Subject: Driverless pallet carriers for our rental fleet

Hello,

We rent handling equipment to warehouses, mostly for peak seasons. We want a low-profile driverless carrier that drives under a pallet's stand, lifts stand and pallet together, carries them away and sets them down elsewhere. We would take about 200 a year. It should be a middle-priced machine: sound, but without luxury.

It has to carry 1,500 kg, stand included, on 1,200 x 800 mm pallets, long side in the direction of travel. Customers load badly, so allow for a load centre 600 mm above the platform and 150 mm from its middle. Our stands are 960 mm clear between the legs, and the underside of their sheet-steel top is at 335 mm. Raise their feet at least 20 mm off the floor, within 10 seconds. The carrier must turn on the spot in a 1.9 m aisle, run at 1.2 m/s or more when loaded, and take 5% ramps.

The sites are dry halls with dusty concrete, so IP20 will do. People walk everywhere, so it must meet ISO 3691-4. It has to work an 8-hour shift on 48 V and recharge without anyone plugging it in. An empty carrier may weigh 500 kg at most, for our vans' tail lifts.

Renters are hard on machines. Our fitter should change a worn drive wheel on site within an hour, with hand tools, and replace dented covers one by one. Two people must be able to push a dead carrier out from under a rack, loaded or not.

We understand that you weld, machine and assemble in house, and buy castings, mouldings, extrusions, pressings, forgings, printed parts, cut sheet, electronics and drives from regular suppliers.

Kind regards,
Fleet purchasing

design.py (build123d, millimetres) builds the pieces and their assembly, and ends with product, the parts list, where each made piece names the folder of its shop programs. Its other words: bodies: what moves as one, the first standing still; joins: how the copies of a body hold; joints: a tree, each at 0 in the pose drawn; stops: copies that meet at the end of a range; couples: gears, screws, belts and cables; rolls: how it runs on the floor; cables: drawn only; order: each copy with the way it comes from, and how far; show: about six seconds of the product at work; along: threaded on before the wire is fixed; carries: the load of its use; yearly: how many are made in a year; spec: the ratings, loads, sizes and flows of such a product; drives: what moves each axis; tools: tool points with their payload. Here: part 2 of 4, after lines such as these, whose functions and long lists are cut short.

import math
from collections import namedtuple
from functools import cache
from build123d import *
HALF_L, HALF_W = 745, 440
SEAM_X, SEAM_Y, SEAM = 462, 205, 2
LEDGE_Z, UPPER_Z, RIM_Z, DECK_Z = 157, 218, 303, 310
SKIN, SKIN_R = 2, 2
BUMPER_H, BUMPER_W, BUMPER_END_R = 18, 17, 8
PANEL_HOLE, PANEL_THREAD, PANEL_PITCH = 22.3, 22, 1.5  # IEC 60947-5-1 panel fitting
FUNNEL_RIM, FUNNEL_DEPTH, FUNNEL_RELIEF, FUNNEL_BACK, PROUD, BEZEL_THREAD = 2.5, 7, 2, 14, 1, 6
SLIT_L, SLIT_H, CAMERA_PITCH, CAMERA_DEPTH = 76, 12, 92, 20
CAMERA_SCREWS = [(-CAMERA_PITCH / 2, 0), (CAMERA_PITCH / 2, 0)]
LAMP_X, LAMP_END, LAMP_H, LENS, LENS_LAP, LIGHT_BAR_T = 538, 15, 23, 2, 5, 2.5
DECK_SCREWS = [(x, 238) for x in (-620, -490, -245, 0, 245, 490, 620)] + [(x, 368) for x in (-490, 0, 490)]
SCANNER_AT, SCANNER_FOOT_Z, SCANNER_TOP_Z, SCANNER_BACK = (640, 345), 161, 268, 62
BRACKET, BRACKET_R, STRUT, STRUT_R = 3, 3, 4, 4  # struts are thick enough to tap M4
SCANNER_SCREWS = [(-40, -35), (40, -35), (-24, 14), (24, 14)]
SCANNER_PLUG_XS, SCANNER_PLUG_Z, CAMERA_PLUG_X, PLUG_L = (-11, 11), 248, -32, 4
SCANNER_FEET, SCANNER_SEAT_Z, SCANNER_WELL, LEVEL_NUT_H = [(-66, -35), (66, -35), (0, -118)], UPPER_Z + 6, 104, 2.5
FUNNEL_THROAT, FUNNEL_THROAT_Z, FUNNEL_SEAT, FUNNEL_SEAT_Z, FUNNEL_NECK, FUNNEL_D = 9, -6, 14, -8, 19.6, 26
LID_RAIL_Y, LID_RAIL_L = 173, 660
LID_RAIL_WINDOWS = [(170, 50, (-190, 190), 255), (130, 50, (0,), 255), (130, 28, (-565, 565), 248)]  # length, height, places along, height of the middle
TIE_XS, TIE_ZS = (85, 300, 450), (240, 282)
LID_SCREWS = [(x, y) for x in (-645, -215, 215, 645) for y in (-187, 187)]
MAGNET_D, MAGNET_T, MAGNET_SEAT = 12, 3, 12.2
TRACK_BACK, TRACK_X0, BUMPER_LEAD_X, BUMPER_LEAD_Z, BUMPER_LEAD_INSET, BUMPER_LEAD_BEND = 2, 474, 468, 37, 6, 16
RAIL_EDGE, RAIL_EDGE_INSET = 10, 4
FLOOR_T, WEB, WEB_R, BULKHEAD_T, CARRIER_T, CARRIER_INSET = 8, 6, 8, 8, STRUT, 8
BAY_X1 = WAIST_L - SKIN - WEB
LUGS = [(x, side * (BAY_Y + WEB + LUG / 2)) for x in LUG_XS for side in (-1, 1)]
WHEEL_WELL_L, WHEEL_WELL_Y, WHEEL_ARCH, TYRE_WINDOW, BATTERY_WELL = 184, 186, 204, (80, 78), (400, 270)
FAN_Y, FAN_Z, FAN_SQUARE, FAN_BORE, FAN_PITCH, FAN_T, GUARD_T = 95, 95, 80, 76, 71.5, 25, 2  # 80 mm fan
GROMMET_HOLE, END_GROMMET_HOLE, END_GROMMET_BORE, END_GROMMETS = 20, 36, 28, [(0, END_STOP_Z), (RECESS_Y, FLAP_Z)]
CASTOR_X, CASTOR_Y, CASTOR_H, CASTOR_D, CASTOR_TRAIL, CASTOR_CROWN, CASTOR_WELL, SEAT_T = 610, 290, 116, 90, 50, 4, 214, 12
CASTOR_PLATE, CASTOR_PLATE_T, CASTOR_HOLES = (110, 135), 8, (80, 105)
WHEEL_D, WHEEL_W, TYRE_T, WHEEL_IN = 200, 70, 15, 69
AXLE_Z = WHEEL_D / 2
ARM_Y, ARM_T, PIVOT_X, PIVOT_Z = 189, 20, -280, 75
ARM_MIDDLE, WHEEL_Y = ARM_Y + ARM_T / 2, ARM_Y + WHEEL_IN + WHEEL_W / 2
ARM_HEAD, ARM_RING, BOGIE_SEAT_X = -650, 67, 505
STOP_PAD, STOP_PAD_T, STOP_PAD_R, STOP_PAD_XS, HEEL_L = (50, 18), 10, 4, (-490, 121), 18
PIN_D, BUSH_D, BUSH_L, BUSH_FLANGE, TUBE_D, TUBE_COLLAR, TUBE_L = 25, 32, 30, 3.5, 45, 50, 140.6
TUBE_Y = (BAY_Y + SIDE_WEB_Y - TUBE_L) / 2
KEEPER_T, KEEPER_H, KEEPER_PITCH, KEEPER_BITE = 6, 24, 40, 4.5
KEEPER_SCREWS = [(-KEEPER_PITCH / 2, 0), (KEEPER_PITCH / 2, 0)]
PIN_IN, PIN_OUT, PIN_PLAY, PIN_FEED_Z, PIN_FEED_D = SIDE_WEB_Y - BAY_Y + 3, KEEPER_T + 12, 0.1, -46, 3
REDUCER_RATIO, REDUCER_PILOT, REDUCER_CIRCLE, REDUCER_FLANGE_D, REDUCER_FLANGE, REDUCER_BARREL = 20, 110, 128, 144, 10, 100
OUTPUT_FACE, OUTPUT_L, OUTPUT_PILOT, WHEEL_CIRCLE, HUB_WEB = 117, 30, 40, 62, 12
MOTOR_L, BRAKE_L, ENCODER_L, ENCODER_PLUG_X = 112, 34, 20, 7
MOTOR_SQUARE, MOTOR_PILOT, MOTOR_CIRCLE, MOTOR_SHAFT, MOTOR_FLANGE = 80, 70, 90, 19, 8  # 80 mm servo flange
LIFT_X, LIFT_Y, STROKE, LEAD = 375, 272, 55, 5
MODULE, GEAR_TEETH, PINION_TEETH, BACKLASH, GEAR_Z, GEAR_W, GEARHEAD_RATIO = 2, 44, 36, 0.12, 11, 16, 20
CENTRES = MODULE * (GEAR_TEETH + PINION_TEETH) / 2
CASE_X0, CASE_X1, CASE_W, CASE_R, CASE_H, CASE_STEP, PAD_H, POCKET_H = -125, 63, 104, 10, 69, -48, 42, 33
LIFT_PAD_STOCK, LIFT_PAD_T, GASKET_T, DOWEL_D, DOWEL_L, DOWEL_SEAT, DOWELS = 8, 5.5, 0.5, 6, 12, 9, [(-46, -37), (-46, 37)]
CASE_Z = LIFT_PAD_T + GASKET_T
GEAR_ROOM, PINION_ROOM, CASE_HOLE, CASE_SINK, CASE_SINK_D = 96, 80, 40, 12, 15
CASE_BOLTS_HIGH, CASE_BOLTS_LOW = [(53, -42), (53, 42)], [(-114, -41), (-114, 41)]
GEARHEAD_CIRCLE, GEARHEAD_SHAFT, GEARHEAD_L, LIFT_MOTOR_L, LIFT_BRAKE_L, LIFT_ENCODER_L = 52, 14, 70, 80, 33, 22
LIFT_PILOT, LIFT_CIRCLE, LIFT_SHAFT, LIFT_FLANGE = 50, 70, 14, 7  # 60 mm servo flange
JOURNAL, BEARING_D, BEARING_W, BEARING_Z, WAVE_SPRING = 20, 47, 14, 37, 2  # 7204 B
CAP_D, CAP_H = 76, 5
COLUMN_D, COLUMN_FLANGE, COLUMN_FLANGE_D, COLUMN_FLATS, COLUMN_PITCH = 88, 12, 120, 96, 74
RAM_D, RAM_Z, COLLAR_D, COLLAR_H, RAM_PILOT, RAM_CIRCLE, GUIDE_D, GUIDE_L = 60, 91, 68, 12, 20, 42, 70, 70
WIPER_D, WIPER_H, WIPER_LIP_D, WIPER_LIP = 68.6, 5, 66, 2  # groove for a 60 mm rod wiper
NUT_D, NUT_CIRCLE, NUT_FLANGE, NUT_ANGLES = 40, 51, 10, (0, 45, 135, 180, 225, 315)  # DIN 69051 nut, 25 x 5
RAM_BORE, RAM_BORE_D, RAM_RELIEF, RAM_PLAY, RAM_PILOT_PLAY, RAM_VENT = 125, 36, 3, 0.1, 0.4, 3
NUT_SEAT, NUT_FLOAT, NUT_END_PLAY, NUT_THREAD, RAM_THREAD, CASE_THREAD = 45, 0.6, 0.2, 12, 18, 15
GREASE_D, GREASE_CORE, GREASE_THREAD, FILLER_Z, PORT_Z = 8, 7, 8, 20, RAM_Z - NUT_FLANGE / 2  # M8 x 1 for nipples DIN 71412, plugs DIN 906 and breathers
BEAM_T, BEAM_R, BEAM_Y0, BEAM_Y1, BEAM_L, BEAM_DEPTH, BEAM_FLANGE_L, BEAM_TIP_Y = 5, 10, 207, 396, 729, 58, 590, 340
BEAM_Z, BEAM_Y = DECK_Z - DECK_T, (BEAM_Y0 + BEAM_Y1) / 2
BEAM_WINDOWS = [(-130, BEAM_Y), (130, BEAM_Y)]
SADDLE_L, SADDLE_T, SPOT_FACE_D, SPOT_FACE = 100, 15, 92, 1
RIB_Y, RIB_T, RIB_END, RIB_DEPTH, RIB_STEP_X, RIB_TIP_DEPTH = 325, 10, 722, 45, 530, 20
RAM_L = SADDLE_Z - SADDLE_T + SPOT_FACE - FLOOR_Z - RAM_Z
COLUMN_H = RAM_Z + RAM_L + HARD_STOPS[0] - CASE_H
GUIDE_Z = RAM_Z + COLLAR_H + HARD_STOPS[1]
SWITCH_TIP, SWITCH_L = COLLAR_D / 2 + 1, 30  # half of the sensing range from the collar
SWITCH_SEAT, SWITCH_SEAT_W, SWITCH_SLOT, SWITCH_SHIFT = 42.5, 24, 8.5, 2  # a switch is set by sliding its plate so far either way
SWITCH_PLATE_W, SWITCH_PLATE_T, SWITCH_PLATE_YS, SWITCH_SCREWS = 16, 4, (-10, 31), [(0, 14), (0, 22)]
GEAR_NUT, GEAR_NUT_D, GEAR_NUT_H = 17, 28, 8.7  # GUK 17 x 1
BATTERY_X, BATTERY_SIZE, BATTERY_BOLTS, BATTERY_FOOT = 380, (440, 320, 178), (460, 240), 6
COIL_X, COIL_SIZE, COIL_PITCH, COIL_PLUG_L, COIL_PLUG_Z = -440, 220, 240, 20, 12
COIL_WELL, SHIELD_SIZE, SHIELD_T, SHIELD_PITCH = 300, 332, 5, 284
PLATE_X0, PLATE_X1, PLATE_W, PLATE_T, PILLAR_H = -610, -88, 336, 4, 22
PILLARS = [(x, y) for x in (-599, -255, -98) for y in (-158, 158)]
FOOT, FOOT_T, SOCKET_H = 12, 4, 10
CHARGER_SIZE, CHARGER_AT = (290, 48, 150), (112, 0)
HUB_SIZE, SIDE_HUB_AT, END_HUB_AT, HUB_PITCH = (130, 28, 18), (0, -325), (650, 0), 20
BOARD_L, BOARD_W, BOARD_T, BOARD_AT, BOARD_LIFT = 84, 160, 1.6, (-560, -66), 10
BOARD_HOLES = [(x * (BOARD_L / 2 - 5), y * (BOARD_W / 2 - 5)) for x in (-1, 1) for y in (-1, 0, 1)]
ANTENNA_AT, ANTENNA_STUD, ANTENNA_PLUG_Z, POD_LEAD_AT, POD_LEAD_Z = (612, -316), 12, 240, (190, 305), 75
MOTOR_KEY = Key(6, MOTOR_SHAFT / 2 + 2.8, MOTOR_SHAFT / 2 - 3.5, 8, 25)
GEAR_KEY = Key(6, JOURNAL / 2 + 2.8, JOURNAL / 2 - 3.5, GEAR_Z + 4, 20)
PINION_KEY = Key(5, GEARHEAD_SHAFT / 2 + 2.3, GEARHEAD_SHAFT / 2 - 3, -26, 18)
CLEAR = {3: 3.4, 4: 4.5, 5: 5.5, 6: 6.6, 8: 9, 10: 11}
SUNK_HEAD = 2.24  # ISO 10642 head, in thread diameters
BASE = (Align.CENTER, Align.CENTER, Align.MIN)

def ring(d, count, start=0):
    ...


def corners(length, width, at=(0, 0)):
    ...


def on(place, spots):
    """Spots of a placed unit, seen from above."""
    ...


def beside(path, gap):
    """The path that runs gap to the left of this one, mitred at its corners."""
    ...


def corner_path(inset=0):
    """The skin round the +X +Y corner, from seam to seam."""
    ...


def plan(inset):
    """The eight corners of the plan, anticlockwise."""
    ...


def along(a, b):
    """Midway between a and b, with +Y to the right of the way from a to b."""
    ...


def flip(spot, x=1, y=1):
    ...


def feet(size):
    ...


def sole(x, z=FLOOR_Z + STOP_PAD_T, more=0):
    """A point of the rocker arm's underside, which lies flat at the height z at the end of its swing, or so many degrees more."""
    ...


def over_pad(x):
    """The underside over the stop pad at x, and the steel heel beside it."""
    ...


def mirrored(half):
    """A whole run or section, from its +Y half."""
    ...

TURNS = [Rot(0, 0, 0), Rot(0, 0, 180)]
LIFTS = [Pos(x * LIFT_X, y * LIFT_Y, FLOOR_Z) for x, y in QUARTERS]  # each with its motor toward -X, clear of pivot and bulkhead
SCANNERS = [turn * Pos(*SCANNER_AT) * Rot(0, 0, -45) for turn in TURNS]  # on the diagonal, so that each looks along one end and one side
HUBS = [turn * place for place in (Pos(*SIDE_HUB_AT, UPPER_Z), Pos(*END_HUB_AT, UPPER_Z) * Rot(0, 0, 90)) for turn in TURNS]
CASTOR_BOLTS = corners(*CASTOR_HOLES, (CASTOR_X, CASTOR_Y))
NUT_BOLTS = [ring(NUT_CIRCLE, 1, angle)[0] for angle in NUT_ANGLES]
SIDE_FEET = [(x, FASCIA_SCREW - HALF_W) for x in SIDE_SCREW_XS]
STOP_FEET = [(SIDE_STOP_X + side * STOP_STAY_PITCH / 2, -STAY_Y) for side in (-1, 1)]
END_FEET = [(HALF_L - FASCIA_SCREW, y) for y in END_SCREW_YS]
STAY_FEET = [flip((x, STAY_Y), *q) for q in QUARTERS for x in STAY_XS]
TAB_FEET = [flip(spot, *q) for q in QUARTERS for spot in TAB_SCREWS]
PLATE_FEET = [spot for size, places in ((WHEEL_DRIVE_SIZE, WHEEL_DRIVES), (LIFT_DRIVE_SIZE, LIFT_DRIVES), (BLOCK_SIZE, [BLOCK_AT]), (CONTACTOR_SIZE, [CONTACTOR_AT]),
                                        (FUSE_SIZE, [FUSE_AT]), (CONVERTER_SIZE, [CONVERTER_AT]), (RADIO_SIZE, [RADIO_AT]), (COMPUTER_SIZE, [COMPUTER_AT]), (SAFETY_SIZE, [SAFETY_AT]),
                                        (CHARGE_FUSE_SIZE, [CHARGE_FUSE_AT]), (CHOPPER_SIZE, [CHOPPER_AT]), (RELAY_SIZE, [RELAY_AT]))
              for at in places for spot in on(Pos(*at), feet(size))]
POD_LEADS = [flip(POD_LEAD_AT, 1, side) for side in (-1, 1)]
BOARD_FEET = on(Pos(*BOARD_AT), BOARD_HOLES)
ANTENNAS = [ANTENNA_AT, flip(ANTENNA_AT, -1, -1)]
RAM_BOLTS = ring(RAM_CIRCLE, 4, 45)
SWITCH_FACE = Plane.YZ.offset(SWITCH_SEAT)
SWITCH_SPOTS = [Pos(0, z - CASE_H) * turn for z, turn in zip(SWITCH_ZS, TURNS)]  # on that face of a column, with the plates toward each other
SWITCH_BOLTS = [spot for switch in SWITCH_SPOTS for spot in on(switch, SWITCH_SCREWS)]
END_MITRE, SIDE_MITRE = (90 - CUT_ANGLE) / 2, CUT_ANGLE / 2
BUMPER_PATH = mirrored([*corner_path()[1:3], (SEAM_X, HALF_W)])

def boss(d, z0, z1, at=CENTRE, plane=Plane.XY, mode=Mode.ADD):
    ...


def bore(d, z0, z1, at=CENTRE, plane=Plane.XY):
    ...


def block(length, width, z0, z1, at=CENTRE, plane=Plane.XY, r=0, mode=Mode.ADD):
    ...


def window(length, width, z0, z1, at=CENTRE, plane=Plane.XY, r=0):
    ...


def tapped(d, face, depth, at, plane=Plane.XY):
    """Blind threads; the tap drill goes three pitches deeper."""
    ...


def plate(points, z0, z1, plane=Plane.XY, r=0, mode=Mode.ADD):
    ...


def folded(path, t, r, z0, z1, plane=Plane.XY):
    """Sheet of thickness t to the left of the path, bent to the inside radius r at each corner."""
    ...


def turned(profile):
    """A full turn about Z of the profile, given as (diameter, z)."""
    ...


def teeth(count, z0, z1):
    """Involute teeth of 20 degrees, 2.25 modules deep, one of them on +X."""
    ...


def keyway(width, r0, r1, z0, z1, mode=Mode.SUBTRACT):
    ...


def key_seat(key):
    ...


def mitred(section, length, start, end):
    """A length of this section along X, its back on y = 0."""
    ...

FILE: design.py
# Upper structure
def make_carrier():
    with BuildPart() as part:
        plate(plan(CARRIER_INSET), 0, CARRIER_T, r=4)
        window(2 * BAY_X1 - 14, 2 * LID_RAIL_Y - 4, 0, CARRIER_T, r=10)
        window(212, CASE_W + 6, 0, CARRIER_T, [spot for lift in LIFTS for spot in on(lift, [(-35, 0)])], r=CASE_R)  # a whole lift unit passes
        window(*TYRE_WINDOW, 0, CARRIER_T, [(0, -WHEEL_Y), (0, WHEEL_Y)], r=10)
        for scanner in SCANNERS:
            window(SCANNER_WELL, 2 * SCANNER_WELL, 0, CARRIER_T, [(0, SCANNER_WELL / 2)], Plane(scanner), SCANNER_WELL / 2 - 1)
            bore(5, 0, CARRIER_T, SCANNER_FEET, Plane(scanner))
        bore(ANTENNA_STUD + 0.5, 0, CARRIER_T, ANTENNAS)
        bore(GROMMET_HOLE, 0, CARRIER_T, POD_LEADS)
        bore(CLEAR[10], 0, CARRIER_T, LUGS)
        bore(4, 0, CARRIER_T, STAY_FEET + TAB_FEET + [spot for turn in TURNS for spot in on(turn, SIDE_FEET + STOP_FEET + END_FEET)])
        bore(4, 0, CARRIER_T, [spot for hub in HUBS for spot in on(hub, feet(HUB_SIZE))])
    return part.part


def make_lid_rail():
    """A channel that opens outward; it is also the duct for the leads that pass the battery, tied through pairs of holes."""
    web, lugs = Plane.XZ.offset(-LID_RAIL_Y), [spot for spot in LUGS if spot[1] > 0]
    with BuildPart() as part:
        folded([(LID_RAIL_Y + 22, RIM_Z), (LID_RAIL_Y, RIM_Z), (LID_RAIL_Y, UPPER_Z), (LID_RAIL_Y + 39, UPPER_Z)], STRUT, STRUT_R, -LID_RAIL_L, LID_RAIL_L, Plane.YZ)
        for length, height, xs, z in LID_RAIL_WINDOWS:
            window(length, height, 0, -STRUT, [(x, z) for x in xs], web, 8)
        bore(6, 0, -STRUT, [(side * x, z) for x in TIE_XS for z in TIE_ZS for side in (-1, 1)], web)
        bore(CLEAR[10], UPPER_Z, UPPER_Z + STRUT, lugs)
        bore(22, RIM_Z, RIM_Z - STRUT, lugs)
        bore(4, RIM_Z, RIM_Z - STRUT, [spot for spot in LID_SCREWS if spot[1] > 0])
    return part.part


def make_scanner_bracket():
    """Origin under the scanner's axis, +Y in the middle of its field. The foot's two ears reach forward to the levelling studs beside the scanner."""
    back, width, rim, z = -SCANNER_BACK - 6, 100, 10, SCANNER_SEAT_Z
    (ear_x, ear_y), (_, heel_y) = SCANNER_FEET[1:]
    root = back - 4 * STRUT
    half = [(ear_x - rim, root), (ear_x - rim, ear_y + rim), (ear_x + rim, ear_y + rim), (ear_x + rim, root - 2 * rim), (2 * rim, heel_y - rim)]
    with BuildPart() as part:
        plate(half + [flip(spot, -1) for spot in half[::-1]], z, z + STRUT, r=3)
        folded([(root - rim, z), (back, z), (back, SCANNER_TOP_Z), (24, SCANNER_TOP_Z)], STRUT, STRUT_R, -width / 2, width / 2, Plane.YZ)
        window(44, 16, -back, STRUT - back, [(0, SCANNER_PLUG_Z)], Plane.XZ, 6)
        bore(CLEAR[5], SCANNER_TOP_Z, SCANNER_TOP_Z + STRUT, SCANNER_SCREWS)
        bore(CLEAR[5], z, z + STRUT, SCANNER_FEET)
    return part.part


def make_battery_tray():
    half = BATTERY_SIZE[1] / 2 + 5
    with BuildPart() as part:
        folded([(-half, 40), (-half, 0), (half, 0), (half, 40)], SKIN, SKIN_R, -BATTERY_BOLTS[0] / 2 - 12, BATTERY_BOLTS[0] / 2 + 12, Plane.YZ)
        bore(CLEAR[8], 0, SKIN, corners(*BATTERY_BOLTS))
    return part.part


def make_electronics_plate():
    with BuildPart() as part:
        block(PLATE_X1 - PLATE_X0, PLATE_W, -PLATE_T, 0, [((PLATE_X0 + PLATE_X1) / 2, 0)], r=6)
        bore(CLEAR[6], -PLATE_T, 0, PILLARS)
        bore(4, -PLATE_T, 0, PLATE_FEET)
        bore(3, -PLATE_T, 0, BOARD_FEET)
    return part.part


def make_interface_board():
    with BuildPart() as part:
        block(BOARD_L, BOARD_W, 0, BOARD_T)
        bore(3.2, 0, BOARD_T, BOARD_HOLES)
    return part.part


# Bogie and wheel
def make_rocker_arm():
    """Origin on the floor under the axle, at the middle of the plate. A ring holds the reducer, and the head clears the castor's wheels."""
    flat, low, high = 44, AXLE_Z - ARM_RING, AXLE_Z + ARM_RING
    neck, tail = (over_pad(x) for x in STOP_PAD_XS)
    under = [(ARM_HEAD, CASTOR_H - 20), (-545, CASTOR_H - 34), *neck, sole(neck[-1][0] + 8), sole(PIVOT_X - 55), (PIVOT_X - 20, low + 3), (PIVOT_X + 20, low + 3), sole(PIVOT_X + 55), sole(-82),
             (-flat, low), (flat, low), *tail]
    over = [(tail[-1][0], 90), (82, 132), (flat, high), (-flat, high), (-82, 132), (-400, 122), (-440, CASTOR_H), (ARM_HEAD, CASTOR_H)]
    with BuildPart() as part:
        plate(under + over, -ARM_T / 2, ARM_T / 2, r=5)
        bore(REDUCER_PILOT, -ARM_T, ARM_T, [(0, AXLE_Z)])
        bore(TUBE_D + 0.3, -ARM_T, ARM_T, [(PIVOT_X, PIVOT_Z)])
        bore(8, -ARM_T, ARM_T, on(Pos(0, AXLE_Z), ring(REDUCER_CIRCLE, 6)))
    return part.part


def make_bogie_seat():
    """Welded on the rocker arm's head, over the castor."""
    x0, x1, y1 = CASTOR_X - CASTOR_PLATE[0] / 2, CASTOR_X + CASTOR_PLATE[0] / 2, CASTOR_Y + CASTOR_PLATE[1] / 2
    with BuildPart() as part:
        plate([(BOGIE_SEAT_X, ARM_Y), (x1, ARM_Y), (x1, y1), (x0, y1), (BOGIE_SEAT_X, 230)], -SEAT_T / 2, SEAT_T / 2, r=5)
        bore(10, -SEAT_T, SEAT_T, CASTOR_BOLTS)
    return part.part


def make_pivot_tube():
    """z = 0 is its inner end; the arm is welded against the shoulder, and then the bore is finished right through. The room between the bushes holds grease."""
    shoulder = ARM_Y + ARM_T - TUBE_Y
    with BuildPart() as part:
        turned([(BUSH_D + 1, 0), (TUBE_D - 2, 0), (TUBE_D, 1), (TUBE_D, shoulder), (TUBE_COLLAR, shoulder), (TUBE_COLLAR, TUBE_L - 1), (TUBE_COLLAR - 2, TUBE_L), (BUSH_D + 1, TUBE_L),
                (BUSH_D, TUBE_L - 0.5), (BUSH_D, 0.5)])
    return part.part


def make_pivot_bush():
    """z = 0 is the flange's seat; 0.06 tight in the tube, which closes the bore by 0.04."""
    tight = BUSH_D + 0.06
    with BuildPart() as part:
        turned([(PIN_D + 1, -BUSH_FLANGE), (BUSH_D + 9, -BUSH_FLANGE), (BUSH_D + 10, 0.5 - BUSH_FLANGE), (BUSH_D + 10, 0), (tight, 0), (tight, BUSH_L - 1), (tight - 1, BUSH_L), (PIN_D + 1, BUSH_L),
                (PIN_D, BUSH_L - 0.5), (PIN_D, 0.5 - BUSH_FLANGE)])
    return part.part


def make_pivot_pin():
    """z = 0 is the side web's outer face, where the keeper's slot begins. Grease goes from the nipple in its end to between the bushes."""
    d = PIN_D - PIN_PLAY
    with BuildPart() as part:
        turned([(0, -PIN_IN), (d - 2, -PIN_IN), (d, 2 - PIN_IN), (d, PIN_OUT - 1), (d - 2, PIN_OUT), (0, PIN_OUT)])
        window(PIN_D, 2 * KEEPER_BITE, 0, KEEPER_T + 0.3, [(0, PIN_D / 2 - 0.2)])
        bore(GREASE_D, PIN_OUT, PIN_OUT - GREASE_THREAD)
        bore(GREASE_CORE, PIN_OUT, PIN_FEED_Z - PIN_FEED_D)
        bore(PIN_FEED_D, 0, -PIN_D, [(0, PIN_FEED_Z)], Plane.XZ)
    return part.part


def make_keeper():
    with BuildPart() as part:
        block(KEEPER_PITCH + 24, KEEPER_H, 0, KEEPER_T, r=3)
        bore(CLEAR[6], 0, KEEPER_T, KEEPER_SCREWS)
    return part.part


def make_stop_pad():
    with BuildPart() as part:
        block(*STOP_PAD, 0, STOP_PAD_T, r=STOP_PAD_R)
    return part.part


def make_wheel_hub():
    d, z0, z1, web = WHEEL_D - 2 * TYRE_T, WHEEL_IN, WHEEL_IN + WHEEL_W, OUTPUT_FACE + HUB_WEB
    with BuildPart() as part:
        turned([(d, z0), (d, z1), (d - 22, z1), (d - 34, web), (OUTPUT_PILOT, web), (OUTPUT_PILOT, OUTPUT_FACE + 1), (OUTPUT_PILOT + 2, OUTPUT_FACE), (d - 38, OUTPUT_FACE),
                (d - 28, OUTPUT_FACE - 5), (d - 28, z0 + 1), (d - 26, z0)])
        bore(CLEAR[8], OUTPUT_FACE, web, ring(WHEEL_CIRCLE, 6))
    return part.part


def make_tyre():
    """Bonded onto the hub, with a slight crown."""
    d, z0, z1 = WHEEL_D - 2 * TYRE_T, WHEEL_IN, WHEEL_IN + WHEEL_W
    with BuildPart() as part:
        turned([(d, z0), (WHEEL_D - 8, z0), (WHEEL_D - 1, z0 + 4), (WHEEL_D, (z0 + z1) / 2), (WHEEL_D - 1, z1 - 4), (WHEEL_D - 8, z1), (d, z1)])
    return part.part


# Lift
def case_outline(z0, z1):
    block(CASE_X1 - CASE_X0, CASE_W, z0, z1, [((CASE_X0 + CASE_X1) / 2, 0)], r=CASE_R)


def make_case_gasket():
    with BuildPart() as part:
        case_outline(0, GASKET_T)
        bore(GEAR_ROOM, 0, GASKET_T)
        bore(PINION_ROOM, 0, GASKET_T, [(-CENTRES, 0)])
        bore(CLEAR[8], 0, GASKET_T, CASE_BOLTS_HIGH + CASE_BOLTS_LOW)
        bore(DOWEL_D + 0.5, 0, GASKET_T, DOWELS)
    return part.part


def make_gear_case():
    """Origin under the ball screw, on the floor plate. Pad and gasket shut the gears' pocket, which is filled through the outer of two side holes."""
    with BuildPart() as part:
        case_outline(CASE_Z, CASE_H)
        window(200, 2 * CASE_W, PAD_H, CASE_H, [(CASE_STEP - 100, 0)])
        bore(GEAR_ROOM, 0, POCKET_H)
        bore(PINION_ROOM, 0, POCKET_H, [(-CENTRES, 0)])
        bore(CASE_HOLE, 0, CASE_H, [(0, 0), (-CENTRES, 0)])
        bore(BEARING_D, BEARING_Z, CASE_H)
        chamfer(part.edges().filter_by(GeomType.CIRCLE).filter_by(lambda e: abs(e.radius - BEARING_D / 2) < 0.01).sort_by(Axis.Z)[-1], 0.5)
        bore(CLEAR[8], 0, CASE_H, CASE_BOLTS_HIGH + CASE_BOLTS_LOW)
        bore(CASE_SINK_D, CASE_H - CASE_SINK, CASE_H, CASE_BOLTS_HIGH)
        bore(CLEAR[5], 0, PAD_H, on(Pos(-CENTRES, 0), ring(GEARHEAD_CIRCLE, 4, 45)))
        tapped(6, CASE_H, -CASE_THREAD, corners(COLUMN_PITCH, COLUMN_PITCH))
        bore(DOWEL_D, CASE_Z, CASE_Z + DOWEL_SEAT, DOWELS)
        bore(GREASE_CORE, -CASE_W, CASE_W, [(-CENTRES, FILLER_Z)], Plane.XZ)
        for side in (-1, 1):
            bore(GREASE_D, side * CASE_W / 2, side * (CASE_W / 2 - GREASE_THREAD - 2), [(-CENTRES, FILLER_Z)], Plane.XZ)
    return part.part


def make_lift_gear():
    top = BEARING_Z - GEAR_Z
    with BuildPart() as part:
        teeth(GEAR_TEETH, 0, GEAR_W)
        turned([(0, GEAR_W), (36, GEAR_W), (36, top - 3), (29, top - 1), (29, top), (0, top)])
        bore(JOURNAL, 0, top)
        chamfer(part.edges().filter_by(GeomType.CIRCLE).filter_by(lambda e: abs(e.radius - JOURNAL / 2) < 0.01).sort_by(Axis.Z)[-1], 0.4)
        keyway(GEAR_KEY.width, 0, GEAR_KEY.hub, 0, top)
    return part.part


def make_lift_pinion():
    top = PAD_H - 5 - GEAR_Z
    with BuildPart() as part:
        teeth(PINION_TEETH, 0, GEAR_W)
        turned([(0, GEAR_W), (30, GEAR_W), (30, top - 1), (28, top), (0, top)])
        bore(GEARHEAD_SHAFT, 0, top)
        chamfer(part.edges().filter_by(GeomType.CIRCLE).filter_by(lambda e: abs(e.radius - GEARHEAD_SHAFT / 2) < 0.01).sort_by(Axis.Z)[-1], 0.4)
        keyway(PINION_KEY.width, 0, PINION_KEY.hub, 0, top)
    return part.part


def make_bearing_cap():
    """z = 0 is the case's top; the spigot presses the outer rings down through the wave spring, and the rim centres the column."""
    low = BEARING_Z + 2 * BEARING_W + WAVE_SPRING - CASE_H
    with BuildPart() as part:
        turned([(CASE_HOLE, low), (BEARING_D - 1, low), (BEARING_D - 0.05, low + 0.5), (BEARING_D - 0.05, 0.3), (CAP_D - 0.06, 0.3), (CAP_D - 0.06, CAP_H - 0.5), (CAP_D - 1, CAP_H), (CASE_HOLE, CAP_H)])
    return part.part


def make_lift_column():
    """The limit switches look in from +X, through slots in a flat. Of the two ports, the outer faces the lowered ball nut's nipple and the inner takes the breather."""
    seat, groove = GUIDE_Z - CASE_H, COLUMN_H - WIPER_LIP
    with BuildPart() as part:
        turned([(CAP_D + 1, 0), (COLUMN_FLANGE_D, 0), (COLUMN_FLANGE_D, COLUMN_FLANGE), (COLUMN_D, COLUMN_FLANGE), (COLUMN_D, COLUMN_H - 1), (COLUMN_D - 2, COLUMN_H),
                (WIPER_LIP_D + 1, COLUMN_H), (WIPER_LIP_D, COLUMN_H - 0.5), (WIPER_LIP_D, groove), (WIPER_D, groove), (WIPER_D, groove - WIPER_H),
                (RAM_D + 2, groove - WIPER_H), (RAM_D + 2, seat + GUIDE_L), (GUIDE_D, seat + GUIDE_L),
                (GUIDE_D, seat + 2), (GUIDE_D + 1, seat), (GUIDE_D + 1, CAP_H), (CAP_D, CAP_H), (CAP_D, 0.5)])
        block(COLUMN_FLATS, COLUMN_FLATS, 0, COLUMN_H, mode=Mode.INTERSECT)
        bore(CLEAR[6], 0, COLUMN_FLANGE, corners(COLUMN_PITCH, COLUMN_PITCH))
        window(SWITCH_SEAT_W, 2 * COLUMN_H, 0, COLUMN_FLATS, plane=SWITCH_FACE)
        with BuildSketch(SWITCH_FACE):
            with Locations(*SWITCH_SPOTS):
                SlotCenterToCenter(2 * SWITCH_SHIFT, SWITCH_SLOT, rotation=90)
        extrude(amount=-SWITCH_SEAT / 2, mode=Mode.SUBTRACT)
        bore(4, 0, -SWITCH_SEAT / 2, SWITCH_BOLTS, SWITCH_FACE)
        bore(GREASE_D, -COLUMN_D, COLUMN_D, [(0, PORT_Z - CASE_H)], Plane.XZ)
    return part.part


def make_switch_plate():
    """Origin on the switch's axis. It covers the column's slot wherever it is set, and two screws in its own slot guide and clamp it."""
    (y0, y1), ((_, near), (_, far)) = SWITCH_PLATE_YS, SWITCH_SCREWS
    with BuildPart() as part:
        block(SWITCH_PLATE_W, y1 - y0, 0, SWITCH_PLATE_T, [(0, (y0 + y1) / 2)], r=3)
        bore(8, 0, SWITCH_PLATE_T)
        with BuildSketch():
            SlotCenterPoint((0, (near + far) / 2), (0, far + SWITCH_SHIFT), CLEAR[4])
        extrude(amount=SWITCH_PLATE_T, mode=Mode.SUBTRACT)
    return part.part


def make_ram():
    """The collar is the upper stop and the limit switches' flag; its cross hole vents the bore. The ball nut floats sideways under it, so that only the bush takes side loads."""
    d, seat = RAM_D - RAM_PLAY, NUT_D + NUT_FLOAT
    with BuildPart() as part:
        turned([(seat + 1, 0), (COLLAR_D - 1, 0), (COLLAR_D, 0.5), (COLLAR_D, COLLAR_H), (d - 1, COLLAR_H), (d - 1, COLLAR_H + RAM_RELIEF), (d, COLLAR_H + RAM_RELIEF), (d, RAM_L - 2), (d - 2, RAM_L),
                (RAM_PILOT, RAM_L), (RAM_PILOT, RAM_L + 4), (RAM_PILOT - 2, RAM_L + 5), (0, RAM_L + 5), (0, RAM_BORE), (RAM_BORE_D, RAM_BORE), (RAM_BORE_D, NUT_SEAT), (seat, NUT_SEAT), (seat, 0.5)])
        tapped(5, 0, NUT_THREAD, NUT_BOLTS)
        tapped(8, RAM_L, -RAM_THREAD, RAM_BOLTS)
        bore(RAM_VENT, 0, COLLAR_D, [(0, COLLAR_H / 2)], Plane.XZ)
    return part.part


def make_lift_beam():
    """A channel over two rams; z = 0 is its top. Its inner flange is the skirt toward the lid, and the outer one ends before the scanners."""
    cut_y = BEAM_Y1 - BEAM_T - BEAM_R - 3
    with BuildPart() as part:
        folded([(BEAM_Y1, -BEAM_DEPTH), (BEAM_Y1, 0), (BEAM_Y0, 0), (BEAM_Y0, -BEAM_DEPTH)], BEAM_T, BEAM_R, -BEAM_L, BEAM_L, Plane.YZ)
        for side in (-1, 1):
            cut = [(BEAM_FLANGE_L, BEAM_Y1), (BEAM_FLANGE_L, cut_y), (BEAM_L, BEAM_TIP_Y), (BEAM_L, BEAM_Y1)]
            plate([flip(spot, side) for spot in cut], -BEAM_DEPTH, 0, mode=Mode.SUBTRACT)
        window(200, 70, -BEAM_T, 0, BEAM_WINDOWS, r=30)
        bore(RAM_D, -BEAM_T, 0, [(-LIFT_X, LIFT_Y), (LIFT_X, LIFT_Y)])  # for the heads of the rams' screws
        bore(6, -BEAM_T, 0, DECK_SCREWS)
    return part.part


def make_saddle():
    """Origin on the ram's axis, under the beam's web; it brings the load from both flanges to the ram. Both seats of a beam are machined together after welding."""
    with BuildPart() as part:
        block(SADDLE_L, BEAM_Y1 - BEAM_Y0 - 2 * (BEAM_T + BEAM_R), -SADDLE_T, 0, [(0, BEAM_Y - LIFT_Y)], r=4)
        bore(SPOT_FACE_D, -SADDLE_T, SPOT_FACE - SADDLE_T)
        bore(RAM_PILOT + RAM_PILOT_PLAY, -SADDLE_T, 0)
        bore(CLEAR[8], -SADDLE_T, 0, RAM_BOLTS)
    return part.part


def make_end_rib():
    """Carries the deck's end from the saddle, over scanner and camera; z = 0 is the underside of the beam's web."""
    x0, x1 = LIFT_X - SADDLE_L / 2, LIFT_X + SADDLE_L / 2 + 0.5
    with BuildPart() as part:
        plate([(x0, -SADDLE_T), (x1, -SADDLE_T), (x1, 0), (RIB_END, 0), (RIB_END, -RIB_TIP_DEPTH), (RIB_STEP_X + 18, -RIB_TIP_DEPTH), (RIB_STEP_X, -RIB_DEPTH), (x0 + 15, -RIB_DEPTH), (x0, 15 - RIB_DEPTH)],
              -RIB_T / 2, RIB_T / 2, Plane.XZ)
    return part.part


# Bought parts are drawn to their outer and mating sizes
# Bought: fasteners
def hex_key(across, z0, z1):
    plate(ring(across / math.cos(math.pi / 6), 6), z0, z1, mode=Mode.SUBTRACT)


def shank(d, length):
    return [(d, -length + 0.1 * d), (0.8 * d, -length), (0, -length)]


@cache
def make_cap_screw(d, length):
    head, key = {3: (5.5, 2.5), 4: (7, 3), 5: (8.5, 4), 6: (10, 5), 8: (13, 6), 10: (16, 8)}[d]  # ISO 4762
    with BuildPart() as part:
        turned([(0, d), (head - 0.2 * d, d), (head, 0.9 * d), (head, 0), (d, 0), *shank(d, length)])
        hex_key(key, 0.45 * d, d)
    return part.part

@cache
def make_button_screw(d, length):
    head, height, key = {3.5: (6.6, 2.6, 2), 4: (7.6, 2.2, 2.5), 5: (9.5, 2.75, 3), 8: (14, 4.4, 5)}[d]  # ISO 7380, and the pan head for plastics
    with BuildPart() as part:
        turned([(0, height), (0.5 * head, height), (0.85 * head, 0.55 * height), (head, 0.15 * height), (head, 0), (d, 0), *shank(d, length)])
        hex_key(key, 0.4 * height, height)
    return part.part


@cache
def make_sunk_screw(d, length):
    with BuildPart() as part:  # ISO 10642
        turned([(0, 0), (SUNK_HEAD * d, 0), (d, (d - SUNK_HEAD * d) / 2), *shank(d, length)])
        hex_key({4: 2.5, 6: 4}[d], -0.4 * d, 0)
    return part.part


@cache
def make_nut(d, across, height):
    with BuildPart() as part:
        plate(ring(across / math.cos(math.pi / 6), 6), 0, height)
        bore(d, 0, height)
    return part.part


@cache
def make_ring(outside, inside, height):
    with BuildPart() as part:
        boss(outside, 0, height)
        bore(inside, 0, height)
    return part.part


def make_shoulder_screw():
    """z = 0 is the shoulder's end."""
    head = NUT_FLANGE + NUT_END_PLAY
    with BuildPart() as part:  # ISO 7379
        turned([(0, head + 4.5), (9, head + 4.5), (10, head + 4), (10, head), (6, head), (6, 0), (5, 0), *shank(5, 9.5)])
        hex_key(3, head + 2, head + 4.5)
    return part.part


def make_dowel():
    with BuildPart() as part:
        turned([(0, 0), (DOWEL_D - 1.2, 0), (DOWEL_D, 0.6), (DOWEL_D, DOWEL_L - 0.6), (DOWEL_D - 1.2, DOWEL_L), (0, DOWEL_L)])
    return part.part


def make_grease_nipple():
    with BuildPart() as part:
        turned([(0, 10.5), (4, 10.5), (6.5, 8.5), (6.5, 7.5), (4.5, 6), (4.5, 5), (7, 3.5), (GREASE_D, 0), *shank(GREASE_D, 5.5)])
        plate(ring(9 / math.cos(math.pi / 6), 6), 0, 3.5)
    return part.part


def make_grease_plug():
    with BuildPart() as part:
        turned([(0, 0), (GREASE_D, 0), *shank(GREASE_D, GREASE_THREAD)])
        hex_key(4, -4, 0)
    return part.part


def make_breather():
    with BuildPart() as part:
        turned([(3.5, 6), (8, 6), (9, 5.5), (9, 0.5), (GREASE_D, 0), (GREASE_D, -6), (GREASE_CORE, -6.5), (3.5, -6.5)])
        hex_key(4, 3, 6)
    return part.part


@cache
def make_pillar(d, across, height, stud):
    with BuildPart() as part:
        plate(ring(across / math.cos(math.pi / 6), 6), 0, height)
        boss(d, -stud, 0)
        bore(d, height, 0.3 * height)
    return part.part


def make_magnet():
    with BuildPart() as part:
        boss(MAGNET_D, -MAGNET_T, 0)
    return part.part


def make_key(key):
    """Origin on the shaft's axis."""
    with BuildPart() as part:
        keyway(key.width, key.shaft, key.shaft + key.width, key.start, key.start + key.length, Mode.ADD)
    return part.part


# Bought: castor, with z = 0 on the floor
def make_castor_plate():
    with BuildPart() as part:
        block(*CASTOR_PLATE, CASTOR_H - CASTOR_PLATE_T, CASTOR_H, r=12)
        boss(84, CASTOR_H - 18, CASTOR_H - CASTOR_PLATE_T)
        bore(CLEAR[10], CASTOR_H - CASTOR_PLATE_T, CASTOR_H, corners(*CASTOR_HOLES))
    return part.part


def make_castor_fork():
    crown, axle = CASTOR_D + 3, CASTOR_D / 2
    with BuildPart() as part:
        turned([(0, crown), (94, crown), (102, crown + 4), (102, CASTOR_H - 10), (84.1, CASTOR_H - 10), (84.1, CASTOR_H - 18.05), (0, CASTOR_H - 18.05)])
        plate([(42, crown + 1), (-46, crown + 1), (-CASTOR_TRAIL - 22, axle - 10), (-CASTOR_TRAIL, axle - 22), (-CASTOR_TRAIL + 22, axle - 10)], -8, 8, Plane.XZ)
        bore(20.1, -8, 8, [(-CASTOR_TRAIL, axle)], Plane.XZ)
    return part.part


def make_castor_wheels():
    shoulder, inner, outer = CASTOR_D - 2 * CASTOR_CROWN, 10, 44
    half = [(20, 8.1), (44, 8.1), (44, inner), (shoulder, inner), (shoulder, outer), (CASTOR_D - 24, outer), (CASTOR_D - 28, 40), (44, 40), (44, outer), (0, outer)]
    with BuildPart() as part:
        turned(half + [flip(spot, 1, -1) for spot in half[::-1]])
        for side in (-1, 1):
            with BuildSketch(Plane.XZ) as tread:
                with BuildLine():
                    crown = ThreePointArc((shoulder / 2, side * inner), (CASTOR_D / 2, side * (inner + outer) / 2), (shoulder / 2, side * outer))
                    Line(crown @ 1, crown @ 0)
                make_face()
            revolve(tread.sketch, Axis.Z)
    return part.part


# Bought: wheel reducer and servo motor, along the axle
def make_wheel_reducer():
    """Its motor passes through the pilot's bore, so the whole unit draws out sideways."""
    flange, nose = ARM_T + REDUCER_FLANGE, OUTPUT_FACE - OUTPUT_L
    with BuildPart() as part:
        turned([(38, 4), (38, nose), (80.1, nose), (80.1, OUTPUT_FACE - 6), (REDUCER_BARREL - 4, OUTPUT_FACE - 6), (REDUCER_BARREL, OUTPUT_FACE - 8), (REDUCER_BARREL, flange), (REDUCER_FLANGE_D, flange),
                (REDUCER_FLANGE_D, ARM_T), (REDUCER_PILOT - 0.08, ARM_T), (REDUCER_PILOT - 0.08, 1), (REDUCER_PILOT - 2, 0), (MOTOR_PILOT, 0), (MOTOR_PILOT, 4)])
        bore(CLEAR[8], ARM_T, flange, ring(REDUCER_CIRCLE, 6))
        bore(6, 0, 15, ring(MOTOR_CIRCLE, 4, 45))
    return part.part


def make_reducer_output():
    back = OUTPUT_FACE - OUTPUT_L + 0.1
    with BuildPart() as part:
        turned([(0, back), (80, back), (80, OUTPUT_FACE), (OUTPUT_PILOT - 0.04, OUTPUT_FACE), (OUTPUT_PILOT - 0.04, OUTPUT_FACE + 5), (OUTPUT_PILOT - 2, OUTPUT_FACE + 6), (0, OUTPUT_FACE + 6)])
        bore(8, OUTPUT_FACE, OUTPUT_FACE - 18, ring(WHEEL_CIRCLE, 6))
    return part.part


def make_reducer_sun():
    with BuildPart() as part:
        boss(37.9, 6, 42)
        boss(22, 42, OUTPUT_FACE - OUTPUT_L - 0.4)
        bore(MOTOR_SHAFT, 0, 36)
        keyway(MOTOR_KEY.width, 0, MOTOR_KEY.hub, 0, 36)
    return part.part


def make_wheel_motor():
    """z = 0 is the flange's face."""
    with BuildPart() as part:
        block(MOTOR_SQUARE, MOTOR_SQUARE, -MOTOR_L, 0, r=6)
        window(30, 30, -MOTOR_L, -MOTOR_FLANGE, corners(MOTOR_SQUARE, MOTOR_SQUARE), r=9)
        boss(MOTOR_PILOT - 0.04, 0, 3)
        block(30, 14, -50, -14, [(0, MOTOR_SQUARE / 2 + 5)], r=3)
        bore(44, -14, 12 - MOTOR_L)
        bore(20.1, 3, -MOTOR_L)
        bore(CLEAR[6], 0, -MOTOR_FLANGE, ring(MOTOR_CIRCLE, 4, 45))
    return part.part


def make_wheel_rotor():
    with BuildPart() as part:
        boss(20, 3, -MOTOR_L - BRAKE_L - 12)
        boss(43, -14.1, 12.1 - MOTOR_L)
        boss(MOTOR_SHAFT - 0.02, 3, 35)
        key_seat(MOTOR_KEY)
    return part.part


def make_wheel_brake():
    with BuildPart() as part:
        boss(78, -BRAKE_L, 0)
        block(16, 14, 8 - BRAKE_L, -8, [(0, 40)], r=3)
        bore(20.1, -BRAKE_L, 0)
    return part.part


def make_wheel_encoder():
    with BuildPart() as part:
        turned([(20.1, 0), (62, 0), (62, 3 - ENCODER_L), (56, -ENCODER_L), (0, -ENCODER_L), (0, -13), (20.1, -13)])
        block(4 * ENCODER_PLUG_X, 18, 3 - ENCODER_L, -3, [(0, 32)], r=3)
    return part.part


# Bought: lift gearhead and motor, each with z = 0 on its flange's face, and the ball screw set
def make_lift_gearhead():
    with BuildPart() as part:
        boss(60, 0, GEARHEAD_L - 14)
        block(60, 60, GEARHEAD_L - 14, GEARHEAD_L, r=6)
        boss(CASE_HOLE - 0.04, -3, 0)
        bore(17.1, -3, 14)
        bore(44, 14, 30)
        bore(28, 30, GEARHEAD_L)
        bore(LIFT_PILOT, GEARHEAD_L - 4, GEARHEAD_L)
        bore(5, GEARHEAD_L - 13, GEARHEAD_L, ring(LIFT_CIRCLE, 4, 45))
        bore(5, 0, 12, ring(GEARHEAD_CIRCLE, 4, 45))
    return part.part


def make_gearhead_output():
    end = GEAR_Z + 1 - PAD_H
    with BuildPart() as part:
        boss(43, 14.1, 29.9)
        boss(17, -5, 15)
        boss(GEARHEAD_SHAFT - 0.02, end, -5)
        key_seat(PINION_KEY)
        bore(5, end, end + 13)
    return part.part


def make_gearhead_sun():
    with BuildPart() as part:
        boss(27.9, 30.2, GEARHEAD_L - 5)
        bore(LIFT_SHAFT, GEARHEAD_L - 31, GEARHEAD_L)
    return part.part


JUNCTION_X = -46
LIFT_SOCKETS = {"lower limit": (0, 20), "upper limit": (0, 42), "power": (-10, 91), "feedback": (10, 91)}  # across, and above the motor's flange


def make_lift_motor():
    with BuildPart() as part:
        block(60, 60, 0, LIFT_MOTOR_L, r=4)
        window(20, 20, LIFT_FLANGE, LIFT_MOTOR_L, corners(60, 60), r=4)
        boss(LIFT_PILOT - 0.04, -3, 0)
        bore(CLEAR[5], 0, LIFT_FLANGE, ring(LIFT_CIRCLE, 4, 45))
        block(-JUNCTION_X - 30, 40, 8, 102, [(JUNCTION_X / 2 - 15, 0)], r=2)
        boss(14, JUNCTION_X - 6, JUNCTION_X, LIFT_SOCKETS.values(), Plane.YZ)
        bore(32, 10, LIFT_MOTOR_L - 10)
        bore(LIFT_SHAFT + 0.1, -3, LIFT_MOTOR_L)
    return part.part


def make_lift_rotor():
    with BuildPart() as part:
        boss(LIFT_SHAFT, -30, LIFT_MOTOR_L + LIFT_BRAKE_L + 12)
        boss(31, 10.1, LIFT_MOTOR_L - 10.1)
    return part.part


def make_lift_encoder():
    with BuildPart() as part:
        turned([(14.1, 0), (52, 0), (52, LIFT_ENCODER_L - 3), (46, LIFT_ENCODER_L), (0, LIFT_ENCODER_L), (0, 13), (14.1, 13)])
    return part.part


def make_ball_screw():
    """z = 0 is the floor plate: M17 x 1, keyed journal, k5 bearing seat, collar, ball track."""
    collar = BEARING_Z + 2 * BEARING_W
    with BuildPart() as part:
        turned([(0, 1.5), (GEAR_NUT - 1, 1.5), (GEAR_NUT, 2), (GEAR_NUT, GEAR_Z + 1), (JOURNAL - 0.02, GEAR_Z + 1), (JOURNAL - 0.02, BEARING_Z), (JOURNAL + 0.012, BEARING_Z), (JOURNAL + 0.012, collar), (28, collar), (28, collar + 10),
                (25, collar + 10), (25, 199), (23, 200), (0, 200)])
        key_seat(GEAR_KEY)
    return part.part


def make_gear_nut():
    with BuildPart() as part:
        boss(GEAR_NUT_D, 0, GEAR_NUT_H)
        window(4, 4, 0, GEAR_NUT_H, ring(GEAR_NUT_D, 4))
        bore(GEAR_NUT, 0, GEAR_NUT_H)
    return part.part


def make_ball_nut():
    with BuildPart() as part:
        boss(62, -NUT_FLANGE, 0)
        block(62, 48, -NUT_FLANGE, 0, mode=Mode.INTERSECT)
        boss(NUT_D - 0.04, 0, 41)
        bore(25.1, -NUT_FLANGE, 41)
        bore(CLEAR[6], -NUT_FLANGE, 0, NUT_BOLTS)
        bore(5, -24, -21, [(0, -NUT_FLANGE / 2)], Plane.XZ)  # the cup of a flush nipple, DIN 3405
    return part.part


def make_guide_bush():
    """Sizes as pressed in; its graphite plugs need no grease."""
    tight, fit = GUIDE_D + 0.05, RAM_D + 0.03
    with BuildPart() as part:
        turned([(RAM_D + 1, 0), (tight, 0), (tight, GUIDE_L - 2), (tight - 1, GUIDE_L), (RAM_D + 1, GUIDE_L), (fit, GUIDE_L - 0.5), (fit, 0.5)])
    return part.part


def make_bearing_outer_ring():
    with BuildPart() as part:
        turned([(29.1, 0.5), (39, 0.5), (39, 0), (BEARING_D, 0), (BEARING_D, BEARING_W), (39, BEARING_W), (39, BEARING_W - 0.5), (29.1, BEARING_W - 0.5)])
    return part.part


def make_wiper():
    with BuildPart() as part:
        turned([(RAM_D, 0), (WIPER_D, 0), (WIPER_D, WIPER_H), (WIPER_LIP_D - 1, WIPER_H), (RAM_D + 0.5, WIPER_H + 1.5), (RAM_D - 0.8, WIPER_H + 1.5), (RAM_D, WIPER_H - 1)])
    return part.part


def make_limit_switch():
    """z = 0 is its sensing face."""
    with BuildPart() as part:
        boss(8, 0, SWITCH_L - 10)
        block(10, 10, SWITCH_L - 10, SWITCH_L, r=2)
    return part.part


# Bought: panel fittings, with z = 0 on the cover's face and +Y up
BARREL_L = 30


def make_stop_switch():
    with BuildPart() as part:
        turned([(0, -BARREL_L), (PANEL_THREAD, -BARREL_L), (PANEL_THREAD, 0), (44, 0), (44, 2), (41, 4), (28, 4), (26, 10), (0, 10)])
    return part.part


def make_stop_knob():
    with BuildPart() as part:
        turned([(0, 10), (22, 10), (22, 14), (35, 16), (36, 17), (36, 23), (33, 26), (20, 28), (0, 28.5)])
    return part.part


def make_ring_button():
    with BuildPart() as part:
        turned([(0, -BARREL_L), (PANEL_THREAD, -BARREL_L), (PANEL_THREAD, 0), (29, 0), (29, 1), (27, 2), (16, 2), (16, -2), (0, -2)])
    return part.part


def make_button_cap():
    with BuildPart() as part:
        turned([(0, -2), (15.8, -2), (15.8, 1.5), (0, 2)])
    return part.part


def make_service_socket():
    with BuildPart() as part:
        turned([(0, -BARREL_L), (PANEL_THREAD, -BARREL_L), (PANEL_THREAD, 0), (29, 0), (29, 3), (16, 3), (16, 12), (11, 12), (11, 2), (0, 2)])
        window(6, 2, 5, 12, [(7, 0)])
    return part.part


def make_ultrasonic_sensor():
    with BuildPart() as part:
        turned([(0, FUNNEL_SEAT_Z), (FUNNEL_SEAT - 0.1, FUNNEL_SEAT_Z), (FUNNEL_SEAT - 0.1, -FUNNEL_BACK - 0.5), (18, -FUNNEL_BACK - 0.5), (18, -BARREL_L), (0, -BARREL_L)])
    return part.part


def make_depth_camera():
    """z = 0 is its window; the socket is at the back."""
    with BuildPart() as part:
        block(CAMERA_PITCH + 9, 25, -CAMERA_DEPTH, 0, r=8)
        block(12, 8, -CAMERA_DEPTH - PLUG_L, -CAMERA_DEPTH, [(CAMERA_PLUG_X, 0)], r=2)
        bore(CLEAR[3], -CAMERA_DEPTH, 0, CAMERA_SCREWS)
    return part.part


def make_side_camera():
    with BuildPart() as part:
        block(14.6, SLIT_L + 3, -11, 0, r=2)
    return part.part


def make_light_bar():
    with BuildPart() as part:
        block(160, 14, -LIGHT_BAR_T, 0, r=2)
    return part.part


def make_scanner():
    """Hangs head down; origin under its axis, +Y in the middle of its field. One plug is for its safe outputs, the other for Ethernet."""
    z = SCANNER_FOOT_Z
    with BuildPart() as part:
        turned([(0, z), (80, z), (86, z + 2), (86, z + 7), (80, z + 9), (54, z + 34), (54, z + 40), (84, z + 46), (96, z + 47), (96, SCANNER_SEAT_Z), (0, SCANNER_SEAT_Z)])
        with BuildSketch(Plane.XY.offset(SCANNER_SEAT_Z)) as body:
            with Locations((0, 19 - SCANNER_BACK / 2)):
                Rectangle(106, SCANNER_BACK + 38)
            fillet(body.vertices().group_by(Axis.Y)[-1], 40)
            fillet(body.vertices().group_by(Axis.Y)[0], 12)
        extrude(amount=SCANNER_TOP_Z - SCANNER_SEAT_Z)
        boss(14, SCANNER_BACK, SCANNER_BACK + PLUG_L, [(x, SCANNER_PLUG_Z) for x in SCANNER_PLUG_XS], Plane.XZ)
        bore(5, SCANNER_TOP_Z, SCANNER_TOP_Z - 10, SCANNER_SCREWS)
    return part.part


# Bought: electrics. Sockets are (x, y, diameter) on a unit's top.
def row(names, x, y, pitch, d):
    return {name: (x, y + k * pitch, d) for k, name in enumerate(names)}


WHEEL_DRIVE_SOCKETS = {"supply": (-44, 0, 20), **row(["logic out", "logic in"], -38, -20, 40, 12), **row(["bus out", "bus in"], -22, -16, 32, 12), **row(["safe out", "safe in"], -4, -16, 32, 12),
                       "motor": (18, 0, 20), "encoder": (44, 18, 12)}
LIFT_DRIVE_SOCKETS = {**row(["logic in", "logic out"], -38, -9, 18, 12), **row(["bus in", "bus out"], -22, -9, 18, 12), **row(["safe in", "safe out"], -6, -9, 18, 12),
                      **row(["power", "feedback"], 12, -8, 16, 14), "supply": (32, 0, 14)}
BLOCK_SOCKETS = {**row(["lift 1", "lift 2", "lift 3", "lift 4"], -12, -57, 38, 14), **row(["wheel 1", "plus", "minus", "wheel 2"], 11, -54, 36, 18), "converter": (-12, -38, 12),
                 "chopper": (-12, 38, 14), "charger": (11, 0, 14)}
CONTACTOR_SOCKETS = {"out": (-14, -20, 16), "in": (14, 20, 16), "tap": (-14, 20, 10), "coil": (14, -20, 10)}
FUSE_SOCKETS = {"out": (-14, -10, 16), "charge": (-14, 14, 14), "in": (14, -10, 16)}
CHARGE_FUSE_SOCKETS = {"out": (-14, 4, 14), "in": (14, -4, 14)}
CHOPPER_SOCKETS = {"supply": (12, 0, 14)}
RELAY_SOCKETS = {"supply": (-28, -6, 10), "control": (-12, 6, 10), "feedback": (2, -6, 10), "brake 1": (16, 6, 10), "brake 2": (30, -6, 10)}
CONVERTER_SOCKETS = {"plus": (28, -12, 10), "minus": (28, 12, 10), "out": (-28, 0, 14)}
RADIO_SOCKETS = {"antenna 1": (24, -12, 8), "antenna 2": (-24, -20, 8), "network": (0, 10, 14)}
COMPUTER_SOCKETS = {**row(["camera 1", "camera 2", "camera 3", "camera 4", "camera 5", "camera 6"], 32, -2, 15, 12), "service": (32, -40, 12),
                    **row(["drives", "scanner 1", "scanner 2", "battery"], 2, -48, 30, 14), **row(["supply", "bus", "radio", "safety"], -28, -56, 28, 14)}
SAFETY_SOCKETS = {**row(["contactor", "side stop 1", "reset 1", "encoder 1", "drives", "encoder 2", "reset 2", "side stop 2"], 34, -56, 16, 12),
                  **row(["rail edge 1", "reset 4", "pendant", "bumper 2", "end stop 2", "brake feedback", "scanner 1", "rail edge 2"], 0, -56, 16, 12),
                  **row(["supply", "end stop 1", "bumper 1", "release", "reset 3", "network", "brakes", "scanner 2"], -34, -56, 16, 12)}
CHARGER_SOCKETS = {"data": (-80, 0, 14), "fan 1": (-58, 0, 10), "minus": (-40, 0, 18), "plus": (-8, 0, 18), "enable": (30, 0, 10), "fan 2": (70, 0, 10)}
BATTERY_SOCKETS = {"charger": (-180, -80, 14), "data": (-180, -24, 14), "minus": (-180, 18, 24), "plus": (-180, 48, 24)}
HUB_PORT_Z = 9


def sockets(table, z):
    """Keyed round sockets."""
    for x, y, d in table.values():
        boss(d, z, z + SOCKET_H, [(x, y)])
        window(2, 3, z + 2, z + SOCKET_H, [(x + d / 2, y)])


def unit(size, table, fins=0, screw=4):
    """A cased unit on two feet, with its sockets on top and cooling ribs along its sides."""
    length, width, height = size
    with BuildPart() as part:
        block(length, width, 0, FOOT_T, r=3)
        block(length - 2 * FOOT, width, FOOT_T, height, r=3)
        if fins:
            pitch = (length - 2 * FOOT - 10) / fins
            window(pitch / 2, 8, FOOT_T + 4, height, [((k - (fins - 1) / 2) * pitch, side * width / 2) for k in range(fins) for side in (-1, 1)])
        bore(CLEAR[screw], 0, FOOT_T, feet(size))
        sockets(table, height)
    return part.part


def make_charger():
    """Its heat sink is on the +Y side, toward its fans."""
    length, width, height = CHARGER_SIZE
    with BuildPart() as part:
        add(unit(CHARGER_SIZE, CHARGER_SOCKETS, screw=5))
        window(8, 28, 2 * COIL_PLUG_Z, height, [(k * 12, width / 2) for k in range(-10, 11)])
        boss(16, PLUG_L - width / 2, -PLUG_L - width / 2, [(0, COIL_PLUG_Z)], Plane.XZ)
    return part.part


def make_sensor_hub():
    with BuildPart() as part:
        add(unit(HUB_SIZE, {}))
        boss(10, HUB_SIZE[1] / 2, HUB_SIZE[1] / 2 + 6, [(k * HUB_PITCH, HUB_PORT_Z) for k in range(-2, 3)], Plane.XZ)
        boss(13, -HUB_SIZE[1] / 2, -HUB_SIZE[1] / 2 - 6, [(0, HUB_PORT_Z + 1)], Plane.XZ)
    return part.part


def make_battery():
    length, width, height = BATTERY_SIZE
    with BuildPart() as part:
        block(length, width, 0, height, r=8)
        block(BATTERY_BOLTS[0] + 22, BATTERY_BOLTS[1] + 40, 0, BATTERY_FOOT, r=4)
        window(30, 120, height - 25, height, [(-70, 0), (170, 0)], r=10)
        bore(CLEAR[8], 0, BATTERY_FOOT, corners(*BATTERY_BOLTS))
        sockets(BATTERY_SOCKETS, height)
    return part.part


def make_charging_coil():
    """z = 0 is the floor plate's top; the coil looks down through it."""
    with BuildPart() as part:
        block(COIL_SIZE, COIL_SIZE, -FLOOR_T, 18, r=12)
        block(COIL_PITCH + 16, COIL_PITCH + 16, SHIELD_T, SHIELD_T + FOOT_T, r=8)
        boss(12, COIL_SIZE / 2, COIL_SIZE / 2 + COIL_PLUG_L, [(0, COIL_PLUG_Z)], Plane.YZ)
        bore(CLEAR[5], SHIELD_T, SHIELD_T + FOOT_T, corners(COIL_PITCH, COIL_PITCH))
    return part.part


def make_fan():
    with BuildPart() as part:
        block(FAN_SQUARE, FAN_SQUARE, 0, FAN_T, r=4)
        bore(FAN_BORE, 0, FAN_T)
        boss(32, 0, FAN_T - 2)
        for angle in range(0, 180, 45):
            block(77, 6, 0, 3, plane=Plane.XY.rotated((0, 0, angle)))
        bore(CLEAR[4], 0, FAN_T, corners(FAN_PITCH, FAN_PITCH))
    return part.part


def make_fan_guard():
    with BuildPart() as part:
        with BuildSketch():
            for d in range(FAN_SQUARE - 2, 10, -16):
                Circle(d / 2)
                Circle(d / 2 - GUARD_T, mode=Mode.SUBTRACT)
            for angle in (-45, 45):
                Rectangle(FAN_PITCH * math.sqrt(2), 2 * GUARD_T, rotation=angle)
            with Locations(*corners(FAN_PITCH, FAN_PITCH)):
                Circle(4.25)
                Circle(CLEAR[4] / 2, mode=Mode.SUBTRACT)
        extrude(amount=GUARD_T)
    return part.part


def make_grommet(hole, wall, way=8):
    with BuildPart() as part:
        turned([(way, -2), (hole + 2, -2), (hole + 4, 0), (hole, 0), (hole, wall), (hole + 4, wall), (hole + 2, wall + 2), (way, wall + 2)])
    return part.part


BUMPER_OUTSIDE = [(BUMPER_W, 3), (16, 7), (13, BUMPER_H / 2), (0, BUMPER_H / 2)]
BUMPER_FOOT = [(0, 7.5), (7, 7.5), (7, 4.4), (5.45, 4.4), (5.45, 5.1), (4.4, 4.3)]  # its barbs catch 0.6 behind the track's lips


def make_bumper():
    """One sealed safety edge round an end of the robot; its lead leaves at one plugged end, and its resistor sits in the other."""
    half = BUMPER_OUTSIDE + BUMPER_FOOT
    section = half + [flip(spot, 1, -1) for spot in half[::-1]]
    mitres = (0, SIDE_MITRE, END_MITRE, END_MITRE, SIDE_MITRE, 0)
    with BuildPart() as part:
        for a, b, end, start in zip(BUMPER_PATH, BUMPER_PATH[1:], mitres, mitres[1:]):
            add(along(a, b) * mitred(section, math.dist(a, b), start, end))
        for side in (-1, 1):
            plate([(side * (HALF_W + y), z) for y, z in mirrored(BUMPER_OUTSIDE)], SEAM_X, TRACK_X0 - 2, Plane.YZ)
        nose = [(SEAM_X + BUMPER_END_R, side * (HALF_W + BUMPER_W - BUMPER_END_R)) for side in (-1, 1)]
        with BuildSketch() as waste:
            with Locations(*((SEAM_X, side * (HALF_W + BUMPER_W)) for side in (-1, 1))):
                Rectangle(2 * BUMPER_END_R, 2 * BUMPER_END_R)
            with Locations(*nose):
                Circle(BUMPER_END_R, mode=Mode.SUBTRACT)
        extrude(waste.sketch, amount=BUMPER_H, both=True, mode=Mode.SUBTRACT)  # the end plugs are rounded
    return part.part


def make_rail_edge():
    """Hangs under a deck plate's rim, and stops the rail on a finger before the gap to the fascia shuts; z = 0 is its top."""
    half = [(HALF_L, SEAM_Y + SEAM / 2), *corner_path()[1:3]]
    path = half + [flip(spot, -1) for spot in half[::-1]]
    with BuildPart() as part:
        plate(beside(path, RAIL_EDGE_INSET) + beside(path, RAIL_EDGE_INSET + RAIL_EDGE)[::-1], -RAIL_EDGE, 0)
    return part.part


def make_speaker():
    with BuildPart() as part:
        block(FAN_SQUARE, FAN_SQUARE, 0, FAN_T, r=4)
        with Locations((0, 0, FAN_T - 12)):
            Cone(12, 35, 12, align=BASE, mode=Mode.SUBTRACT)
        bore(CLEAR[4], 0, FAN_T, corners(FAN_PITCH, FAN_PITCH))
    return part.part
